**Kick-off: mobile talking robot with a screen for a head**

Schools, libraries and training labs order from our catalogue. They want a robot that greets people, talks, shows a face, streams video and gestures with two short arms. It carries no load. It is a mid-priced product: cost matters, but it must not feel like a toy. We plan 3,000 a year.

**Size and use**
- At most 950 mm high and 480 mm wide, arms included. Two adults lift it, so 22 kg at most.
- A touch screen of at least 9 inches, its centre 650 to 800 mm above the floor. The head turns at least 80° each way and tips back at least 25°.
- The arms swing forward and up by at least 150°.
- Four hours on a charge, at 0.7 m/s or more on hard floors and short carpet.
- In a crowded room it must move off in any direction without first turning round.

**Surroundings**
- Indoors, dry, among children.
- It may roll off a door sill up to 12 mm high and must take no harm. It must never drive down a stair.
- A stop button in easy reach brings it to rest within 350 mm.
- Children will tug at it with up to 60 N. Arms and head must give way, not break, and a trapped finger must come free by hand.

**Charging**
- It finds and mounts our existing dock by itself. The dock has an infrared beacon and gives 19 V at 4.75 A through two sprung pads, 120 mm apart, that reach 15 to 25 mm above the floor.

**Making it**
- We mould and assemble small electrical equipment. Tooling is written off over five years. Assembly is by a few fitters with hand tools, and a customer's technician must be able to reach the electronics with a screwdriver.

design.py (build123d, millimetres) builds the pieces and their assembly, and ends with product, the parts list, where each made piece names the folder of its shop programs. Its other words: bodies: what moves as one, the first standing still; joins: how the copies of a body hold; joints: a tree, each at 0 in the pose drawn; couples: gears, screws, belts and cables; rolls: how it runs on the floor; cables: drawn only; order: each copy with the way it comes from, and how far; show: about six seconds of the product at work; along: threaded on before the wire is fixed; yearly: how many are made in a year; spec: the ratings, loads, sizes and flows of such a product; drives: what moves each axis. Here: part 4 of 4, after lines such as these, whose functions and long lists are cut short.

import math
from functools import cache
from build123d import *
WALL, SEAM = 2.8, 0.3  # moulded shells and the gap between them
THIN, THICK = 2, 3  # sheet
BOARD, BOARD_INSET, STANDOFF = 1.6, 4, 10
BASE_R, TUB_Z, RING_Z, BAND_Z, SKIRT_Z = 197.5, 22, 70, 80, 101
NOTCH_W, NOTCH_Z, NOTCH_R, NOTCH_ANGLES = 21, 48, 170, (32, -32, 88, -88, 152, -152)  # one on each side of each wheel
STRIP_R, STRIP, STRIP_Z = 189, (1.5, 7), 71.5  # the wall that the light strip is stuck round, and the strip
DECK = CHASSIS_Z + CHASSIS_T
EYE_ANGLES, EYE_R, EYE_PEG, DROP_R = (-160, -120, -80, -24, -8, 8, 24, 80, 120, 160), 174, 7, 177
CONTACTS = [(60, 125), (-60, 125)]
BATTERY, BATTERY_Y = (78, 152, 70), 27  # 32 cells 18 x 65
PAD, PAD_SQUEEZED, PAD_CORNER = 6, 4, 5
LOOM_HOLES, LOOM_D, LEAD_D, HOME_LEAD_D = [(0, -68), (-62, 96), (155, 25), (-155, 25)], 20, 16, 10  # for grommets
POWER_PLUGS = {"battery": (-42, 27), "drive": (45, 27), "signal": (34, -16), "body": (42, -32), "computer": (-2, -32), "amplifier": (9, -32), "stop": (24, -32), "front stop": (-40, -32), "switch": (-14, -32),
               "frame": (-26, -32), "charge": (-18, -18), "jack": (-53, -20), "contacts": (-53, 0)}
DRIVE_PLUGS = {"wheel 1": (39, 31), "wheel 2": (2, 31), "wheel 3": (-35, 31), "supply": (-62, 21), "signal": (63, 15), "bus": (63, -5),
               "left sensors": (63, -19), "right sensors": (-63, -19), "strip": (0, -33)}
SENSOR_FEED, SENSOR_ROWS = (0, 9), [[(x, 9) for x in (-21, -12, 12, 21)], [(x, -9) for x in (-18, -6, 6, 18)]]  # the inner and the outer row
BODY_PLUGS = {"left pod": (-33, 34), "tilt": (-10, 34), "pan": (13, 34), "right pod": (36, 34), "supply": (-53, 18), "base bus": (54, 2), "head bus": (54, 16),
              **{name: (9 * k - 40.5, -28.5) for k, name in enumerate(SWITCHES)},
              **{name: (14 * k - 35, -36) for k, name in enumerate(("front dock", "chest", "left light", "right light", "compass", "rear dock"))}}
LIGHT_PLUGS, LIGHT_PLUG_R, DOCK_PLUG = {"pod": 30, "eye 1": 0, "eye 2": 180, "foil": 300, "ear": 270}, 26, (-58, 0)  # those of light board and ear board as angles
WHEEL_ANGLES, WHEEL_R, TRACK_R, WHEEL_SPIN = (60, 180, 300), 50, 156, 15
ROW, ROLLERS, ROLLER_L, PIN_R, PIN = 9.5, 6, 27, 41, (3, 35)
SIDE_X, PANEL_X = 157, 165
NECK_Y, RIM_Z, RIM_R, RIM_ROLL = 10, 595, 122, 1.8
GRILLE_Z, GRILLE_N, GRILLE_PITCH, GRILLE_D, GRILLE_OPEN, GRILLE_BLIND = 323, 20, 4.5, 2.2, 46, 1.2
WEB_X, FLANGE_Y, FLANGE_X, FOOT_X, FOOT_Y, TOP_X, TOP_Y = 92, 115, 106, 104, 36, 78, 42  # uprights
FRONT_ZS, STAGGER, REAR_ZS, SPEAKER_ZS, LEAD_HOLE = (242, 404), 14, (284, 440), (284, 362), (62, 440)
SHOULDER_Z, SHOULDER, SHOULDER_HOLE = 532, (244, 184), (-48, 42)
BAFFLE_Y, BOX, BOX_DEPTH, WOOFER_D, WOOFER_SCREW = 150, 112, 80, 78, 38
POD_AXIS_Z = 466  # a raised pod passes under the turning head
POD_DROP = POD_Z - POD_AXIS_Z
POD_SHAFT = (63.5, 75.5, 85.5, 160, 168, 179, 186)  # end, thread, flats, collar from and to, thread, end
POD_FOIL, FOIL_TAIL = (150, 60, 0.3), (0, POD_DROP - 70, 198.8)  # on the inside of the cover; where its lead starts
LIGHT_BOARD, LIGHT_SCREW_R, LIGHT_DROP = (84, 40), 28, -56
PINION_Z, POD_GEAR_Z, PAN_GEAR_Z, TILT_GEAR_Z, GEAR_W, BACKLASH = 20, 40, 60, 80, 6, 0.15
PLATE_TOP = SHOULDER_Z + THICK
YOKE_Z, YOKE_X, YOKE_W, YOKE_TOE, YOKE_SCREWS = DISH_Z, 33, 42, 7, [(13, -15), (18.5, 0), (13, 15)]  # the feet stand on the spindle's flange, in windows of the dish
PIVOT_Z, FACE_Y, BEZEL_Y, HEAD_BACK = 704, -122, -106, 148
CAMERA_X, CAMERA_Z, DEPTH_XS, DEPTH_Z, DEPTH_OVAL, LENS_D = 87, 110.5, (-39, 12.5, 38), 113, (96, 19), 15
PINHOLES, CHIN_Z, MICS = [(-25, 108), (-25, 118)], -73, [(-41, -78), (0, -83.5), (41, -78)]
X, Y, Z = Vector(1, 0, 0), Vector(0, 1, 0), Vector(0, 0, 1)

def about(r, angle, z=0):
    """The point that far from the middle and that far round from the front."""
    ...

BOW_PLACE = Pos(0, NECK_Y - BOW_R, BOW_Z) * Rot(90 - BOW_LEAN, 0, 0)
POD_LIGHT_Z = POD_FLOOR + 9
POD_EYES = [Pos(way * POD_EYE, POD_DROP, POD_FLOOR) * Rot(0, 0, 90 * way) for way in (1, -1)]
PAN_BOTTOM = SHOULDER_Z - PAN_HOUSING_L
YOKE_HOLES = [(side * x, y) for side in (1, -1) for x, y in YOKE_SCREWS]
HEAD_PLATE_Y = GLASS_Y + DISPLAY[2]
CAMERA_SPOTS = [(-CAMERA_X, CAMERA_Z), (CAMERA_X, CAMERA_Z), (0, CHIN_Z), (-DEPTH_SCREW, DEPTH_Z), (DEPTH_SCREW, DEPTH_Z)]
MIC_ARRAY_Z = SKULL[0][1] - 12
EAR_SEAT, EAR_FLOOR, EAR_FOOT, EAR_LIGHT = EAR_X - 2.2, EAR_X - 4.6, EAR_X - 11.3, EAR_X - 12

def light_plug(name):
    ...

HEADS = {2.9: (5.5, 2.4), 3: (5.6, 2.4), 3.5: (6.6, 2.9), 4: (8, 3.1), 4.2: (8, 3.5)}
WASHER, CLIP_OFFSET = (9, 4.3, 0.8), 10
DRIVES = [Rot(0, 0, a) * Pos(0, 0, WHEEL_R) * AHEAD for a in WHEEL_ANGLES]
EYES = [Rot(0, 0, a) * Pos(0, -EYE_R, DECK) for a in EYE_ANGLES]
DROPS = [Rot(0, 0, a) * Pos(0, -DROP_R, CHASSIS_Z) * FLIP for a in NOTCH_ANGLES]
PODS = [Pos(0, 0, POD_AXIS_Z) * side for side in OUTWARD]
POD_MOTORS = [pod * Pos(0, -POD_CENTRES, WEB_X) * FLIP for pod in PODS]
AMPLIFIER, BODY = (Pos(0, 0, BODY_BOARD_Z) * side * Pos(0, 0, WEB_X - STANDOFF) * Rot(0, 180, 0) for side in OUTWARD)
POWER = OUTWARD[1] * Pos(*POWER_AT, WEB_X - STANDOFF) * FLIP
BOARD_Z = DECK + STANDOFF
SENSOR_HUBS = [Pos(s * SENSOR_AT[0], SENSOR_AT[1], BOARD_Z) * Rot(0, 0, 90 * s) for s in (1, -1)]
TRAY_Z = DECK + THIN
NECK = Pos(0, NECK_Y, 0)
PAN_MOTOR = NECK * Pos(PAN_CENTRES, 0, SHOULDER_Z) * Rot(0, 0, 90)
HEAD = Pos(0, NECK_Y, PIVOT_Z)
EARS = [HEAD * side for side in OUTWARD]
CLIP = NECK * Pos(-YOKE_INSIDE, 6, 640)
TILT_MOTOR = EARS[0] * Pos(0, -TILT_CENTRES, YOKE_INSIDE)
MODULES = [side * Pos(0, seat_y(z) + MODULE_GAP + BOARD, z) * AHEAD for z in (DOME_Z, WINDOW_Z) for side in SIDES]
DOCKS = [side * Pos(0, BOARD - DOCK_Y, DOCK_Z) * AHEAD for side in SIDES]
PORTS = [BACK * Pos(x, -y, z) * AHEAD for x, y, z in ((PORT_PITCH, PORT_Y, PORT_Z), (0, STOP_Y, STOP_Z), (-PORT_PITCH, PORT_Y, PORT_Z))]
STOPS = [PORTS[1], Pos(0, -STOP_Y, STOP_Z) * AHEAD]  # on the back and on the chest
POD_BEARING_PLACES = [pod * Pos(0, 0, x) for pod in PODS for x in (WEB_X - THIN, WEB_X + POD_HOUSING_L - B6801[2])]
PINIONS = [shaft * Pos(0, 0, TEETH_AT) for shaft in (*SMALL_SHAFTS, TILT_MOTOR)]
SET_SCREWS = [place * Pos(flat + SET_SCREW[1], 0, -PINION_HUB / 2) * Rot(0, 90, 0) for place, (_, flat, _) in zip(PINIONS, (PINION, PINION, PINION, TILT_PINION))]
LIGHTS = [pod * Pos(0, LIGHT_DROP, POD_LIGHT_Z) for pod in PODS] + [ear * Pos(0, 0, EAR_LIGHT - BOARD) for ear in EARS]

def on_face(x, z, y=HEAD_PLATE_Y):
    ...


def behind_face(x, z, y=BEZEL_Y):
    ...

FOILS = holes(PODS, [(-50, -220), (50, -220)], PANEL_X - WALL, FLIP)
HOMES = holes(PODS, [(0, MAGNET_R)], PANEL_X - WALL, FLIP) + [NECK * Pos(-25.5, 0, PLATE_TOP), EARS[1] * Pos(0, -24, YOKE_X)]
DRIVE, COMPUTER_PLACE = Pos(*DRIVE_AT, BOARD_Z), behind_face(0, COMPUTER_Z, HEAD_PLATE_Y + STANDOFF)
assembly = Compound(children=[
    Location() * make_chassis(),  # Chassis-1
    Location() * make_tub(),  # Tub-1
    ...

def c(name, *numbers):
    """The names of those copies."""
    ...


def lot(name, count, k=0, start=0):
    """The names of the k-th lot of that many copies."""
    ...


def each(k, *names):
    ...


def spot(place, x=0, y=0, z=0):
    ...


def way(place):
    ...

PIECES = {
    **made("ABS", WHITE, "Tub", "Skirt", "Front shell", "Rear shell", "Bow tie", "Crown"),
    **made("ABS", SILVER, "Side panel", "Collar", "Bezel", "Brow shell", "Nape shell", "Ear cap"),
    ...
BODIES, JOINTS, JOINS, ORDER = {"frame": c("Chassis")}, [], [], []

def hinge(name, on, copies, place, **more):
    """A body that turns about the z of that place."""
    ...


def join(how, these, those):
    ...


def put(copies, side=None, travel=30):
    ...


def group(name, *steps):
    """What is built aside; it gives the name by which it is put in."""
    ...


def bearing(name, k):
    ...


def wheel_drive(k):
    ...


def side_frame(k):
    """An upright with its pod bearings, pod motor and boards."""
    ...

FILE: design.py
def pod(k):
    """The steps that hang a side panel and its pod on the frame."""
    out, backing, name = way(PODS[k]), each(k, "Pod backing"), ("left pod", "right pod")[k]
    eyes, eye_screws, foil = lot("Obstacle sensor", 2, k, 10), lot("Pod sensor screw", 2, k), each(k, "Pod foil")
    panel = group(f"side panel {k + 1}", put(each(k, "Side panel")), put(each(k, "Pod stop pin"), out), put(each(k, "Home sensor") + lot("Touch foil", 2, k), -out, 90))
    cover = group(f"pod cover {k + 1}", put(each(k, "Pod cover")), put(foil, -out))
    arm = group(name, put(backing), put(each(k, "Pod shaft"), -out), put(c("Pod nut", 2 * k + 2), out), put(each(k, "Home magnet") + eyes, out), put(eye_screws, -out, 120),
                put(each(k, "Light board"), out), put(lot("Light screw", 3, k), out), put(cover, out, 40), put(lot("Pod screw", 4, k), -out, 120))
    join("glue", each(k, "Home sensor") + lot("Touch foil", 2, k), each(k, "Side panel"))
    join("glue", each(k, "Home magnet") + foil, backing + each(k, "Pod cover"))
    join("press", each(k, "Pod stop pin"), each(k, "Side panel"))
    # The gear stands in the pod's body, but only the clutch holds it there: its nut is set so that it slips at 1.3 N m
    hinge(name, "frame", each(k, "Pod backing", "Pod cover", "Pod shaft", "Pod sleeve", "Pod spacer", "Pod gear", "Home magnet", "Light board") + eyes + eye_screws + foil + lot("Pod nut", 2, k) + lot("Pod spring", 2, k)
          + lot("Clutch plate", 2, k) + lot("Pod bearing inner", 2, k) + lot("Light screw", 3, k) + lot("Pod screw", 4, k), PODS[k] * Pos(0, 0, SIDE_X), axis=[-1, 0, 0], range=[-90, 180])
    hinge(name + " pinion", "frame", each(k, "Pinion", "Set screw", "Gearmotor shaft"), PINIONS[k], axis=[-1, 0, 0])
    clutch = [put(copies, -out, 40) for copies in (each(k, "Pod spacer"), c("Clutch plate", 2 * k + 1), each(k, "Pod gear"), c("Clutch plate", 2 * k + 2), c("Pod spring", 2 * k + 1),
                                                   c("Pod spring", 2 * k + 2), c("Pod nut", 2 * k + 1))]
    return [put(panel, out, 110), put(lot("Panel screw", 4, k), out, 90), put(arm, out, 120), *clutch]


def base():
    drives = [put(wheel_drive(k), -Z, 60) for k in range(3)]
    light = group("light ring", put(c("Light ring")), put(c("Light strip"), -Z))
    windows = [put(each(k, "Drop window"), Z, 70) for k in range(len(DROPS))]
    tub = group("tub", put(c("Tub")), *windows, put(c("Charge contact", 1, 2), -Z), put(c("Contact washer", 1, 2), Z, 60), put(c("Contact nut", 1, 2), Z, 60))
    board = group("motor board", put(c("Motor board")), put(lot("Board spacer", 4), -Z), put(lot("Board screw", 4), Z))
    hubs = [group(f"sensor board {k + 1}", put(each(k, "Sensor board")), put(lot("Board spacer", 2, k, 4), -Z), put(lot("Sensor board screw", 2, k), Z)) for k in range(2)]
    tray = group("battery tray", put(c("Battery tray")), put(c("Battery pad"), Z, 40), put(lot("Battery buffer", 2), Z))
    strap = group("battery strap", put(c("Battery strap")), put(lot("Battery buffer", 2, 1), -Z, 60))
    join("glue", lot("Drop window", len(DROPS)), c("Tub"))
    join("glue", c("Light strip", 1), c("Light ring"))
    join("glue", c("Battery pad") + lot("Battery buffer", 4), c("Battery tray", 1, 1, 1) + c("Battery strap", 1, 1))
    join("snap", lot("Loom grommet", len(LOOM_HOLES)), c("Chassis"))
    join("snap", lot("Lead grommet", 2) + c("Shoulder grommet"), lot("Upright", 2) + c("Shoulder plate"))
    return [put(c("Chassis")), put(lot("Loom grommet", len(LOOM_HOLES)), Z), *drives, put(lot("Bracket screw", 12), -Z, 80),
            put(tray, Z), put(c("Battery"), Z, 50), put(strap, Z, 90),
            put(lot("Strap screw", 4), Z, 90), *(put(b, Z, 80) for b in (board, *hubs)), put(lot("Spacer screw", 8), -Z, 80), put(lot("Obstacle sensor", 10), Z, 80),
            put(lot("Sensor screw", 10), -Z, 90), put(lot("Drop sensor", len(DROPS)), -Z, 90), put(lot("Sensor screw", len(DROPS), 0, 10), Z, 80), put(c("Band"), Z, 90), put(c("Skirt"), Z, 90),
            put(lot("Skirt screw", 6), -Z, 100), put(light, -Z, 90), put(tub, -Z, 90), put(lot("Tub screw", 6), -Z, 90)]


def shoulders():
    """The shoulder plate with the pan drive and the collar."""
    seat = group("pan housing", put(c("Pan housing")), put(bearing("Pan", 0), -Z), put(c("Spindle sleeve"), Z, 40), put(bearing("Pan", 1), Z))
    gear = group("pan gear", put(c("Pan gear")), put(c("Home magnet", 3), Z))
    spindle = group("spindle", put(c("Spindle")), put(gear, -Z, 70), put(lot("Pan gear screw", 2), -Z, 70))
    collar = group("collar", put(c("Collar")), put(c("Bow tie"), way(BOW_PLACE), 60))
    join("press", c("Pan bearing outer", 2), c("Pan housing"))
    join("press", lot("Pan stop nut", 2), c("Shoulder plate"))
    join("glue", ["Home sensor-3", "Bow tie-1"], ["Shoulder plate-1", "Collar-1"])
    return group("shoulders", put(c("Shoulder plate")), put(lot("Pan stop nut", 2), -Z), put(lot("Pan stop screw", 2), Z), put(c("Shoulder grommet"), Z), put(seat, -Z),
                 put(lot("Housing screw", 4, 2), Z), put(each(2, "Gearmotor", "Gearmotor shaft"), -Z, 60), put(lot("Motor screw", 2, 2), Z),
                 put(c("Pinion", 3), Z), put(c("Set screw", 3), way(SET_SCREWS[2]), 10), put(c("Home sensor", 3), Z), put(spindle, Z, 80), put(c("Spindle nut"), -Z, 50), put(collar, Z, 80), put(lot("Collar screw", 4), -Z, 90))


def torso():
    frames = [put(side_frame(k), Z, 120) for k in range(2)]
    speaker = group("speaker", put(c("Speaker front")), put(c("Speaker back"), Y), put(c("Speaker grommet"), Y), put(c("Woofer gasket"), -Y), put(c("Woofer"), -Y, 60), put(lot("Woofer screw", 4), -Y))
    docks = [group(f"dock board {k + 1}", put(each(k, "Dock board")), put(each(k, "Dock hood"), way(DOCKS[k]))) for k in range(2)]
    front = group("front shell", put(c("Front shell")), put(each(0, "Presence dome", "Chest window", "Dock window"), Y, 190), put(each(0, "Presence sensor", "Chest sensor"), Y, 190),
                  put(docks[0], Y, 190), put(c("Module screw", 1, 2, 5, 6, 9, 10), Y, 190), put(c("Stop button", 2), -Y, 60), put(c("Stop nut", 2), Y, 190))
    rear = group("rear shell", put(c("Rear shell")), put(each(1, "Presence dome", "Dock window"), -Y, 190), put(["Presence sensor-2", "Compass-1"], -Y, 190), put(docks[1], -Y, 190),
                 put(c("Module screw", 3, 4, 7, 8, 11, 12), -Y, 190), put(each(0, "Main switch", "Stop button", "Charge jack"), Y, 60), put(each(0, "Stop nut", "Jack nut"), -Y, 190))
    join("glue", c("Speaker back"), c("Speaker front"))
    join("glue", lot("Dock window", 2) + lot("Dock hood", 2), ["Front shell-1", "Rear shell-1"] + lot("Dock board", 2))
    join("snap", ["Main switch-1", "Speaker grommet-1"], ["Rear shell-1", "Speaker back-1"])
    return [*frames, put(lot("Foot screw", 4), Z, 100), put(speaker, -Y, 170), put(lot("Speaker screw", 4), -Y, 100), *pod(0), *pod(1), put(shoulders(), Z, 120),
            put(lot("Shoulder screw", 4), Z, 80), put(front, -Y, 220), put(lot("Front screw", 4), Y, 280), put(rear, Y, 220), put(lot("Rear screw", 4), Y, 100)]


def neck():
    outs = [way(ear) for ear in EARS]
    holders = [group(f"tilt holder {k + 1}", put(each(k, "Tilt holder")), put(bearing("Tilt", k), outs[k])) for k in range(2)]
    join("press", c("Tilt bearing outer", 1, 2), c("Tilt holder", 1, 2))
    join("glue", ["Home sensor-4", "Loom clip-1"], c("Yoke arm", 2))
    hinge("pan", "frame", each(0, "Spindle", "Spindle sleeve", "Pan gear", "Spindle nut", "Neck dish", "Tilt motor", "Loom clip") + ["Home magnet-3", "Home sensor-4"] + lot("Pan gear screw", 2)
          + lot("Pan bearing inner", 2) + lot("Yoke arm", 2) + lot("Yoke screw", len(YOKE_HOLES)) + lot("Dish screw", 2) + lot("Yoke tie", 2) + lot("Tie screw", 4) + lot("Tilt holder", 2) + lot("Holder screw", 4)
          + lot("Tilt bearing outer", 2) + lot("Motor screw", 4, 0, 6), NECK * Pos(0, 0, PLATE_TOP), range=[-90, 90])
    hinge("pan pinion", "frame", each(2, "Pinion", "Set screw", "Gearmotor shaft"), PINIONS[2])
    hinge("tilt pinion", "pan", each(0, "Tilt pinion", "Tilt motor shaft") + c("Set screw", 4), TILT_MOTOR, axis=[-1, 0, 0])
    return [put(c("Neck dish"), Z, 60), put(lot("Dish screw", 2), Z, 60), put(c("Yoke arm", 1, 2), Z, 60), put(lot("Yoke screw", len(YOKE_HOLES)), Z, 180),
            {"put": each(0, "Tilt motor", "Tilt motor shaft"), "path": [[-16, 0, 0], [0, 0, 160]]}, put(lot("Motor screw", 4, 0, 6), X), put(c("Tilt pinion"), X),
            put(c("Set screw", 4), way(SET_SCREWS[3])), put(c("Loom clip"), X, 10), put(lot("Yoke tie", 2), Z, 60), *(put(lot("Tie screw", 2, k), outs[k]) for k in range(2)), put(c("Home sensor", 4), -X),
            *({"put": holders[k], "path": [list(outs[k] * -6), [0, 0, 60]]} for k in range(2)), *(put(lot("Holder screw", 2, k), outs[k]) for k in range(2))]

def head():
    """The arms go into the yoke's bearings and are clipped there in the open, the face is hung on them, the leads are plugged from behind, and the nape shuts the head."""
    outs = [way(ear) for ear in EARS]
    cameras = each(0, "Camera", "Fill light", "Chin camera", "Depth camera")
    arms = [group("drive arm", put(c("Head arm")), put(c("Nape nut", 3, 4), -Y, 10), put(c("Tilt gear"), -X), put(c("Tilt stub"), -X, 40), put(c("Tilt spring", 1), X), put(c("Tilt spring", 2), X),
                  put(c("Stub nut"), X)),
            group("idle arm", put(c("Head arm", 2)), put(c("Nape nut", 1, 2), -Y, 10), put(c("Home magnet", 4) + c("Stub spacer"), X), put(c("Tilt stub", 2), X, 40), put(c("Stub nut", 2), -X))]
    carrier = group("carrier", put(c("Head plate")), put(lot("Arm stud", 4) + lot("Standoff", 4, 3), -Y), put(cameras, -Y), put(lot("Camera screw", 5), Y), put(c("Computer"), Y),
                    put(lot("Board screw", 4, 0, 14), Y))
    crown = group("crown", put(c("Crown")), put(c("Crown foil"), -Z), put(c("Microphone array"), -Z), put(c("Array screw", 1, 2), -Z))
    caps = [group(f"ear cap {k + 1}", put(each(k, "Ear cap")), put(each(k, "Tweeter"), -outs[k])) for k in range(2)]
    ears = [group(f"ear {k + 1}", put(each(k, "Ear ring")), put(each(k, "Ear board"), -outs[k]), put(lot("Light screw", 3, k + 2), -outs[k]), put(caps[k], outs[k])) for k in range(2)]
    face = group("face", put(c("Bezel")), put(lot("Dark lens", 3) + lot("Clear lens", 2), -Y), put(lot("Microphone", 3) + c("Display gasket"), Y), put(c("Display"), Y), put(carrier, Y),
                 put(c("Brow shell"), Y, 200), put(lot("Face screw", 4), Y, 200), put(crown, Y, 160), *(put(ear, Y, 130) for ear in ears))
    join("press", lot("Arm stud", 4) + lot("Standoff", 4, 3), c("Head plate"))
    join("press", lot("Nape nut", 4), c("Head arm", 2, 2, 1, 1))
    join("glue", lot("Dark lens", 3) + lot("Clear lens", 2) + lot("Microphone", 3) + c("Display gasket"), c("Bezel"))
    join("glue", ["Crown-1", "Ear ring-1", "Ear ring-2"], c("Brow shell"))
    join("glue", lot("Tweeter", 2) + ["Crown foil-1", "Home magnet-4"] + lot("Ear cap", 2), lot("Ear cap", 2) + ["Crown-1", "Head arm-2"] + lot("Ear ring", 2))
    counts = {"Head arm": 2, "Tilt stub": 2, "Stub ring": 2, "Stub clip": 2, "Tilt spring": 2, "Stub nut": 2, "Arm stud": 4, "Arm nut": 4, "Nape nut": 4, "Camera screw": 5, "Dark lens": 3, "Clear lens": 2,
              "Microphone": 3, "Face screw": 4, "Array screw": 2, "Ear ring": 2, "Ear board": 2, "Ear cap": 2, "Tweeter": 2, "Nape screw": 4, "Tilt bearing inner": 2}
    # The gear stands in the head's body, but only the clutch holds it there: its nut is set so that it slips at 2.7 N m
    hinge("tilt", "pan", each(0, "Bezel", "Brow shell", "Nape shell", "Crown", "Crown foil", "Microphone array", "Head plate", "Display", "Display gasket", "Computer", "Tilt gear", "Stub spacer")
          + cameras + [copy for name, count in counts.items() for copy in lot(name, count)] + lot("Standoff", 4, 3) + lot("Board screw", 4, 0, 14)
          + lot("Light screw", 6, 1) + c("Home magnet", 4), HEAD, axis=[-1, 0, 0], range=[-5, 32])
    join("snap", lot("Stub clip", 2), lot("Tilt stub", 2))
    rings = [{"put": each(k, "Stub ring"), "path": [list(outs[k] * -8), [0, 0, 60]]} for k in range(2)]
    return [*(put(arm, out) for arm, out in zip(arms, outs)), *rings, put(lot("Stub clip", 2), Z, 60), {"put": face, "path": [[0, -8.5, 0], [0, -200, 110]]}, put(lot("Arm nut", 4), Y, 200),
            {"put": c("Nape shell"), "path": [[0, 14, 0], [0, 160, 88]]}, put(lot("Nape screw", 4), Y, 100)]


STEPS = [*base(), *torso(), *neck(), *head()]
GEARS = [("left pod", POD_GEAR_Z, "Pinion-1", "Pod gear-1"), ("right pod", POD_GEAR_Z, "Pinion-2", "Pod gear-2"), ("pan", PAN_GEAR_Z, "Pinion-3", "Pan gear-1"),
         ("tilt", TILT_GEAR_Z, "Tilt pinion-1", "Tilt gear-1")]


def drive(distance):
    """The robot drives sideways: the rear wheel rolls the whole way, and the front ones half of it."""
    return {"roll": distance, **{f"wheel {k}": round(-math.degrees(distance / WHEEL_R) / 2, 1) for k in (1, 3)}}


# ---------------------------------------------------------------- cables
def socket(place, at=(0, 0), z=BOARD, facing=Z):
    """A terminal: its point, and the way that it faces."""
    return Vector(spot(place, *at, z)), Vector(spot(place, *(Vector(*at, z) + facing))) - Vector(spot(place, *at, z))


def cable(d, *route, colour="black"):
    """From one terminal to another, over points or (point, heading); a body's name holds for the points after it."""
    body, stops = "frame", []
    for item in route:
        if isinstance(item, str):
            body = item
        else:
            stops.append([body, *(item if isinstance(item, tuple) and len(item) == 2 else (item, None))])
    points = [Vector(p) for _, p, _ in stops]
    stops[-1][2] = -stops[-1][2]
    headings = [heading or (points[k] - points[k - 1]).normalized() + (points[k + 1] - points[k]).normalized() for k, (_, _, heading) in enumerate(stops)]
    return {"d": d, "finish": colour + " rubber", "through": [[stop[0], [round(v, 1) for v in p], [round(v, 3) for v in h.normalized()]] for stop, p, h in zip(stops, points, headings)]}


def power(name):
    return socket(POWER, POWER_PLUGS[name])


def drive_plug(name):
    return socket(DRIVE, DRIVE_PLUGS[name])


def body_plug(name):
    return socket(BODY, BODY_PLUGS[name])


def power_cables():
    pack = lambda x, y: socket(Pos(x, y, TRAY_Z + PAD_SQUEEZED), z=BATTERY[2])
    yield cable(6, pack(-20, 77), ((-20, 77, 212), Z), power("battery"), colour="red")
    yield cable(3.5, pack(-8, 58), ((-8, 56, 250), Z), power("charge"), colour="red")
    yield cable(2, power("frame"), (-58, -16, 285), (-60, -22, 215), (-78, -56, 150), (-104, -56, 112), socket(Pos(-FOOT_X, -FOOT_Y, DECK + THIN), z=HEADS[4][1]), colour="green")
    yield cable(5, power("drive"), ((-46, -18, 212), -Z), (-58, -70, 160), drive_plug("supply"), colour="red")
    yield cable(3.5, power("signal"), (-40, -18, 262), (-10, -30, 215), (54, -82, 150), drive_plug("signal"), colour="blue")
    yield cable(4, power("body"), (-42, 2, 325), (-38, -14, 378), (-48, -44, 394), body_plug("supply"), colour="red")
    yield cable(3.5, power("amplifier"), (-20, 26, 312), (30, 34, 360), socket(AMPLIFIER, (-34, 0), BOARD + 12), colour="red")
    yield cable(3, drive_plug("bus"), (62, -100, 142), (30, -30, 200), (-10, 44, 330), body_plug("base bus"), colour="blue")
    for name, place, depth, over in zip(("switch", "stop", "jack"), PORTS, (17.1, 24, 13), ((-30, 84, 304), (-28, 80, 400), (-20, 100, 288))):
        yield cable(3, socket(place, z=-depth, facing=-Z), over, power(name))
    yield cable(3, socket(STOPS[1], z=-24, facing=-Z), (-64, -44, 506), (-68, 50, 500), (-66, 84, 400), power("front stop"))


def base_cables():
    (front_x, front_y), (rear_x, rear_y) = LOOM_HOLES[:2]
    front, rear = lambda x, y, to: ((front_x + x, front_y + y, DECK), to), lambda x, y, to: ((rear_x + x, rear_y + y, DECK), to)
    for k, (side, x, over) in enumerate(((-1, 4.5, []), (-1, 0, [(32, 16, 62), (26, -14, 72), (10, -36, 66)]), (1, -4.5, []))):
        plug = drive_plug(f"wheel {k + 1}")
        yield cable(4, socket(DRIVES[k], (17.4 * side, 0), 30, X * side), *over, ((x, front_y + 19, WHEEL_R + 8), -Y), front(x, 3.5, Z), ((plug[0].X + x) / 2, front_y - 7, 118), plug)
    yield cable(2.5, drive_plug("strip"), (-4, -108, 130), ((-6, front_y - 5, 108), -Z), front(0, -6, -Z), (0, -110, 56), (0, -172, 56), socket(Pos(0, -STRIP_R - STRIP[0], STRIP_Z), z=0, facing=-Z))
    for (x, y), dx, below, colour in zip(CONTACTS, (4, 0), ([(30, 113, 70), (-30, 110, 69)], []), ("red", "black")):
        yield cable(2.5, socket(Pos(x, y, TUB_Z), z=11), *below, rear(dx, -4, Z), (dx - 54, 92, 170), (dx - 44, 94, 240), power("contacts"), colour=colour)


def sensor_cables():
    """Each sensor of the base has a lead and a channel of its own on the sensor board of its side."""
    eye_at, drop_at = dict(zip(EYE_ANGLES, EYES)), dict(zip(NOTCH_ANGLES, DROPS))
    for hub, (x, y), s, side in zip(SENSOR_HUBS, LOOM_HOLES[2:], (1, -1), ("left", "right")):
        inner, outer = ([socket(hub, p) for p in row[::s]] for row in SENSOR_ROWS)  # from the front to the rear
        over = lambda route: [about(r, turn * s, z) for r, turn, z in route]
        yield cable(3, drive_plug(side + " sensors"), *over([(134, 35, 120), (122, 55, 126), (120, 85, 126)]), socket(hub, SENSOR_FEED))
        eyes = [(inner[0], 8, [(121, 76, 114), (126, 55, 114), (146, 34, 114), (160, 16, 112)]), (inner[1], 24, [(126, 82, 120), (131, 55, 119), (156, 33, 114)]),
                (outer[0], 80, [(156, 86, 110)]), (inner[2], 120, [(150, 114, 112)]), (inner[3], 160, [(134, 122, 112), (154, 148, 112)])]
        for plug, angle, route in eyes:
            yield cable(2, plug, *over(route), socket(eye_at[angle * s], (0, 3), 12))
        drops = [(32, [(148, 90, 58), (132, 80, 66), (120, 72, 71), (116, 60, 71), (120, 46, 70), (142, 35, 64)]), (88, [(156, 94, 60)]), (152, [(158, 112, 60), (156, 142, 62)])]
        for plug, dy, (angle, route) in zip(outer[1:], (-4, 0, 4), drops):
            arch = ((plug[0].X + x) / 2, (plug[0].Y + y + dy) / 2, BOARD_Z + 17)
            yield cable(2, plug, arch, ((x, y + dy, DECK), -Z), *over(route), socket(drop_at[angle * s], (0, -6), 14, -Y))


def up_neck(x, y):
    """A cable's way through the spindle."""
    return ((x, NECK_Y + y, PAN_BOTTOM - 16), Z), "pan", ((x, NECK_Y + y, YOKE_Z + 6), Z)


def clipped(x, y):
    """A cable's way through the clip on the yoke, which keeps the neck's twist off the computer's plugs."""
    return spot(CLIP, CLIP_OFFSET + x, y), Z


def computer(x, row):
    return socket(COMPUTER_PLACE, (x, -46 * row), BOARD + 6)


def torso_cables():
    behind = lambda place: socket(place, z=0, facing=-Z)
    yield cable(3, socket(AMPLIFIER, (34, -8), BOARD + 12), (56, -26, 360), (26, -14, 340), ((0, BOX_DEPTH - FLANGE_Y + 4, GRILLE_Z), -Y), socket(Pos(0, 45 - BAFFLE_Y, GRILLE_Z), z=0, facing=Y))
    for k, (s, side) in enumerate(((1, "left"), (-1, "right"))):
        name, light = side + " pod", lambda plug: socket(LIGHTS[k], light_plug(plug))
        hole = lambda dy, dz: ((s * (WEB_X - 1), s * (LEAD_HOLE[0] + dy), LEAD_HOLE[1] + dz), X * -s)
        inside = lambda dy: [(40, 52 + dy, 425), (-30, 10 + dy, 370)] if s > 0 else [(-44, -30 - dy, 415), (-42, 10 + dy, 370)]
        yield cable(3.5, socket(POD_MOTORS[k], (11.3, 0), -59, X), (s * 130, s * 54, 437), hole(0, -3.5), (0 if s > 0 else -46, s * 20, 424), body_plug(name))
        yield cable(2, socket(HOMES[k], z=2.5), (s * 135, s * 22, 486), (s * 118, s * 56, 456), hole(0, 4), *inside(0), body_plug(side + " home"))
        for foil, end, over, dy in zip(FOILS[2 * k:2 * k + 2], ("front", "rear")[::s], ([(s * 142, 0, 272)], []), (-3.5, 3.5)):
            yield cable(2, socket(foil, z=0.3), *over, (s * 140, s * (66 + dy), 330), (s * 122, s * (64 + dy), 426), hole(dy, 1), *inside(dy), body_plug(f"{side} {end} foil"))
        yield cable(3, body_plug(side + " light"), (-40, -8 * s, 400), *([(30, -16, 446)] if s > 0 else []), ((s * (POD_SHAFT[0] - 2), 0, POD_AXIS_Z), X * s), name,
                    ((s * (POD_SHAFT[-1] + 3), 0, POD_AXIS_Z), X * s), light("pod"))
        for n, sensor in enumerate(POD_EYES, 1):
            yield cable(1.5, name, light(f"eye {n}"), spot(PODS[k], sensor.position.X * 0.6, (POD_DROP + LIGHT_DROP) / 2, POD_LIGHT_Z + 11), socket(PODS[k] * sensor, (0, 6), 9, Y))
        yield cable(1.5, name, light("foil"), spot(PODS[k], 15, LIGHT_DROP - 34, POD_LIGHT_Z + 9), spot(PODS[k], 6, LIGHT_DROP - 50, POD_LIGHT_Z + 7), socket(PODS[k], FOIL_TAIL[:2], FOIL_TAIL[2], -Z))
    yield cable(3.5, socket(PAN_MOTOR, z=-65, facing=-Z), (0, 14, 430), body_plug("pan"))
    yield cable(2, socket(HOMES[2], (-4, 0), 1.3, -X), (-42, 26, PLATE_TOP + 6), ((*SHOULDER_HOLE, SHOULDER_Z), -Z), (-40, 26, 400), body_plug("pan home"))
    yield cable(2.5, body_plug("front presence"), (-48, -16, 376), (-30, -90, 430), behind(MODULES[0]))
    yield cable(2.5, body_plug("chest"), (-44, -20, 366), (-24, -60, 398), behind(MODULES[2]))
    yield cable(2.5, body_plug("rear presence"), (-36, 60, 400), behind(MODULES[1]))
    yield cable(2.5, body_plug("compass"), (-30, 70, 370), behind(MODULES[3]))
    yield cable(3, body_plug("front dock"), (-63, -46, 318), (-64, -90, 262), socket(DOCKS[0], DOCK_PLUG, 0, -Z))
    yield cable(3, body_plug("rear dock"), (-20, 50, 322), (46, 90, 252), socket(DOCKS[1], DOCK_PLUG, 0, -Z))
    yield cable(3.5, body_plug("tilt"), (-20, 2, 440), *up_neck(3.5, -3), socket(TILT_MOTOR, (0, -72), -19, -Y))
    yield cable(2, body_plug("tilt home"), (-26, 2, 400), *up_neck(0, 0), (-18, 36, 600), (-37, 38, 628), (-38, 16, 652), socket(HOMES[3], (0, -5), 1.3, -Y))
    yield cable(4, power("computer"), (-26, 34, 340), (-6, 22, 420), *up_neck(-3, 4), clipped(0, 2.5), (-15, 38, 680), "tilt", (-10, 4, 716), computer(-20, -1), colour="red")
    yield cable(3, body_plug("head bus"), (-24, 26, 440), *up_neck(-4.5, -2), clipped(-2.2, -1.6), (-20, 36, 678), "tilt", (-16, 4, 710), computer(-10, -1), colour="blue")
    yield cable(3, socket(AMPLIFIER, (34, 8), BOARD + 12), (16, 6, 440), *up_neck(3, 4.5), clipped(2.2, -1.6), (-9, 37, 680), "tilt", (-3, 4, 720), computer(0, -1), colour="grey")


def head_cables():
    point = lambda x, y, z: spot(HEAD, x, y, z)
    slot = lambda x, z: (point(x, BEZEL_Y + 1, z), -Y)
    yield cable(1, "tilt", computer(10, -1), point(10, -86, -38), socket(behind_face(10, -46, HEAD_PLATE_Y), z=0), colour="orange")
    for s, place in zip((-1, 1), CAMERA_SPOTS):
        yield cable(3, "tilt", computer(26 * s, 1), point(56 * s, -86, 94), slot(68 * s, 100), socket(on_face(*place), (-7 * s, 0), 5, X * -s))
    yield cable(2, "tilt", computer(0, 1), point(0, -84, 92), slot(0, 100), socket(on_face(0, DEPTH_Z), (0, -7.5), 6, -Y))
    yield cable(2, "tilt", computer(24, -1), point(24, -82, -50), slot(22, -64), socket(on_face(*CAMERA_SPOTS[2]), (6, 0), 5, X))
    for (x, z), dx in zip(MICS, (-34, -20, 34)):
        yield cable(1, "tilt", computer(math.copysign(28, dx), -1), point(dx, -84, -50), slot(dx, -64), socket(behind_face(x, z, FACE_Y + WALL), z=3))
    yield cable(2.5, "tilt", computer(-12, 1), point(-6, -30, 100), socket(HEAD * Pos(0, -12, MIC_ARRAY_Z), z=-BOARD, facing=-Z))
    yield cable(1.5, "tilt", computer(12, 1), point(8, -60, 104), socket(HEAD * Pos(0, -48, 138.6), z=0, facing=-Z))
    for k, s in enumerate((1, -1)):
        yield cable(3, "tilt", computer(19 * s, 1), point(70 * s, -40, 66), socket(LIGHTS[2 + k], light_plug("ear"), 0, -Z))
        yield cable(2, "tilt", computer(6 * s, 1), point(66 * s, -30, 58), socket(EARS[k], z=EAR_SEAT - 13, facing=-Z))


product = {
    "name": "Home robot",
    "yearly": 3000,
    "pieces": PIECES,
    "bodies": BODIES,
    "joins": JOINS,
    "joints": JOINTS,
    "couples": [{"follows": name + " pinion", "drive": name, "ratio": -count / PINION_Z, "between": [small, large]} for name, count, small, large in GEARS],
    "drives": [*({"joint": f"wheel {k + 1}", "by": each(k, "Wheel motor", "Wheel motor shaft"), "rated": 0.9, "peak": 2.6, "speed": 920} for k in range(3)),
               *({"joint": name, "by": each(k, "Gearmotor", "Gearmotor shaft"), "rated": 0.7, "peak": 1.2, "speed": 90} for k, name in enumerate(("left pod", "right pod"))),
               {"joint": "pan", "by": each(2, "Gearmotor", "Gearmotor shaft"), "rated": 1, "peak": 2.5, "speed": 60},
               {"joint": "tilt", "by": each(0, "Tilt motor", "Tilt motor shaft"), "rated": 2.4, "peak": 2.7, "speed": 40}],
    "rolls": {"along": [1, 0, 0], "wheels": [["wheel 2", *lot("Roller", 2 * ROLLERS, 1)]]},
    # Rails: battery 12 to 16.8 V by an XT60 plug, a 25 A fuse and the main switch. From it, each through a resettable fuse: computer (3 A), amplifier (2 A), and the logic (2 A) of motor board and body board,
    #   whose converters give 5 V 3 A (controllers, encoders, sensors, lights). The motor rail feeds the wheels through a 15 A fuse and an XT30 plug (9 A with all three blocked, 16 A for a moment),
    #   and pods and head through a resettable 3 A fuse. Charge: 19 V 4.75 A from jack or contacts, each through an active diode, then a 7.5 A fuse, to the pack's charger. The frame is on minus.
    # Wheel motors and encoders: bridges 1 to 3 of the motor board (DRV8245, 32 A), by 10 A plugs and the leads through the front loom hole. Each holds 5.3 A by itself, and loses 1.1 W at that.
    # Pod, pan and tilt motors and encoders: bridges 1 to 4 of the body board, which hold 0.9 A, by the leads through the uprights and the spindle. The controllers read all seven currents.
    # Motor board: the two sensor boards, the light strip, and the volts of battery, motor rail, jack and contacts. A sensor board switches the bus to one of its five obstacle and three drop sensors
    #   at a time, and a reset line drops a stuck one. When a drop sensor loses the floor, the bridges brake at 1.9 m/s2. The robot runs at its full 0.8 m/s on floor that the depth camera
    #   has mapped as level; on any other it feels its way by the drop sensors, at 0.2 m/s forward and 0.1 otherwise, and stands before a wheel reaches the edge.
    # Body board: each home sensor, touch foil and presence sensor on an input of its own; the chest sensor and the four pod sensors each on a channel of its bus switch; compass and dock boards by address.
    # Display, cameras, microphones, crown foil, ear lights, tweeters: the computer. Woofer: the amplifier. CAN joins the computer, the motor board and the body board.
    # Stop buttons: wired in series on the power board, either one breaks the run line, which either board's watchdog can pull down too, and which both controllers read. The motor rail then goes off, and three relays drop and put 6.8 ohm
    #   (wirewound, 10 W) across each wheel motor. That brakes at 2.1 m/s2 from 0.8 m/s, just under what lifts the rear wheel, and less as the robot slows: it stands after 220 to 300.
    #   A latch keeps it so until the button is released and the user has confirmed on the screen. There is no fan.
    "cables": [*power_cables(), *base_cables(), *sensor_cables(), *torso_cables(), *head_cables()],
    "order": ORDER + STEPS,
    "show": [{"move": {"pan": 70, "tilt": 22}, "seconds": 1.2}, {"move": {**drive(250), "pan": 0, "left pod": 110}, "seconds": 1.3},
             {"light": True, "move": {**drive(-100), "pan": -60, "tilt": -4, "left pod": 170, "right pod": 150}, "seconds": 1.8},
             {"move": {**drive(0), "pan": 0, "tilt": 0, "left pod": 0, "right pod": 0}, "seconds": 1.9}],
    "spec": {"size": [421, 395, 848], "grams": 19000, "volts": 14.8, "watts": 60, "run_hours": 4},
}
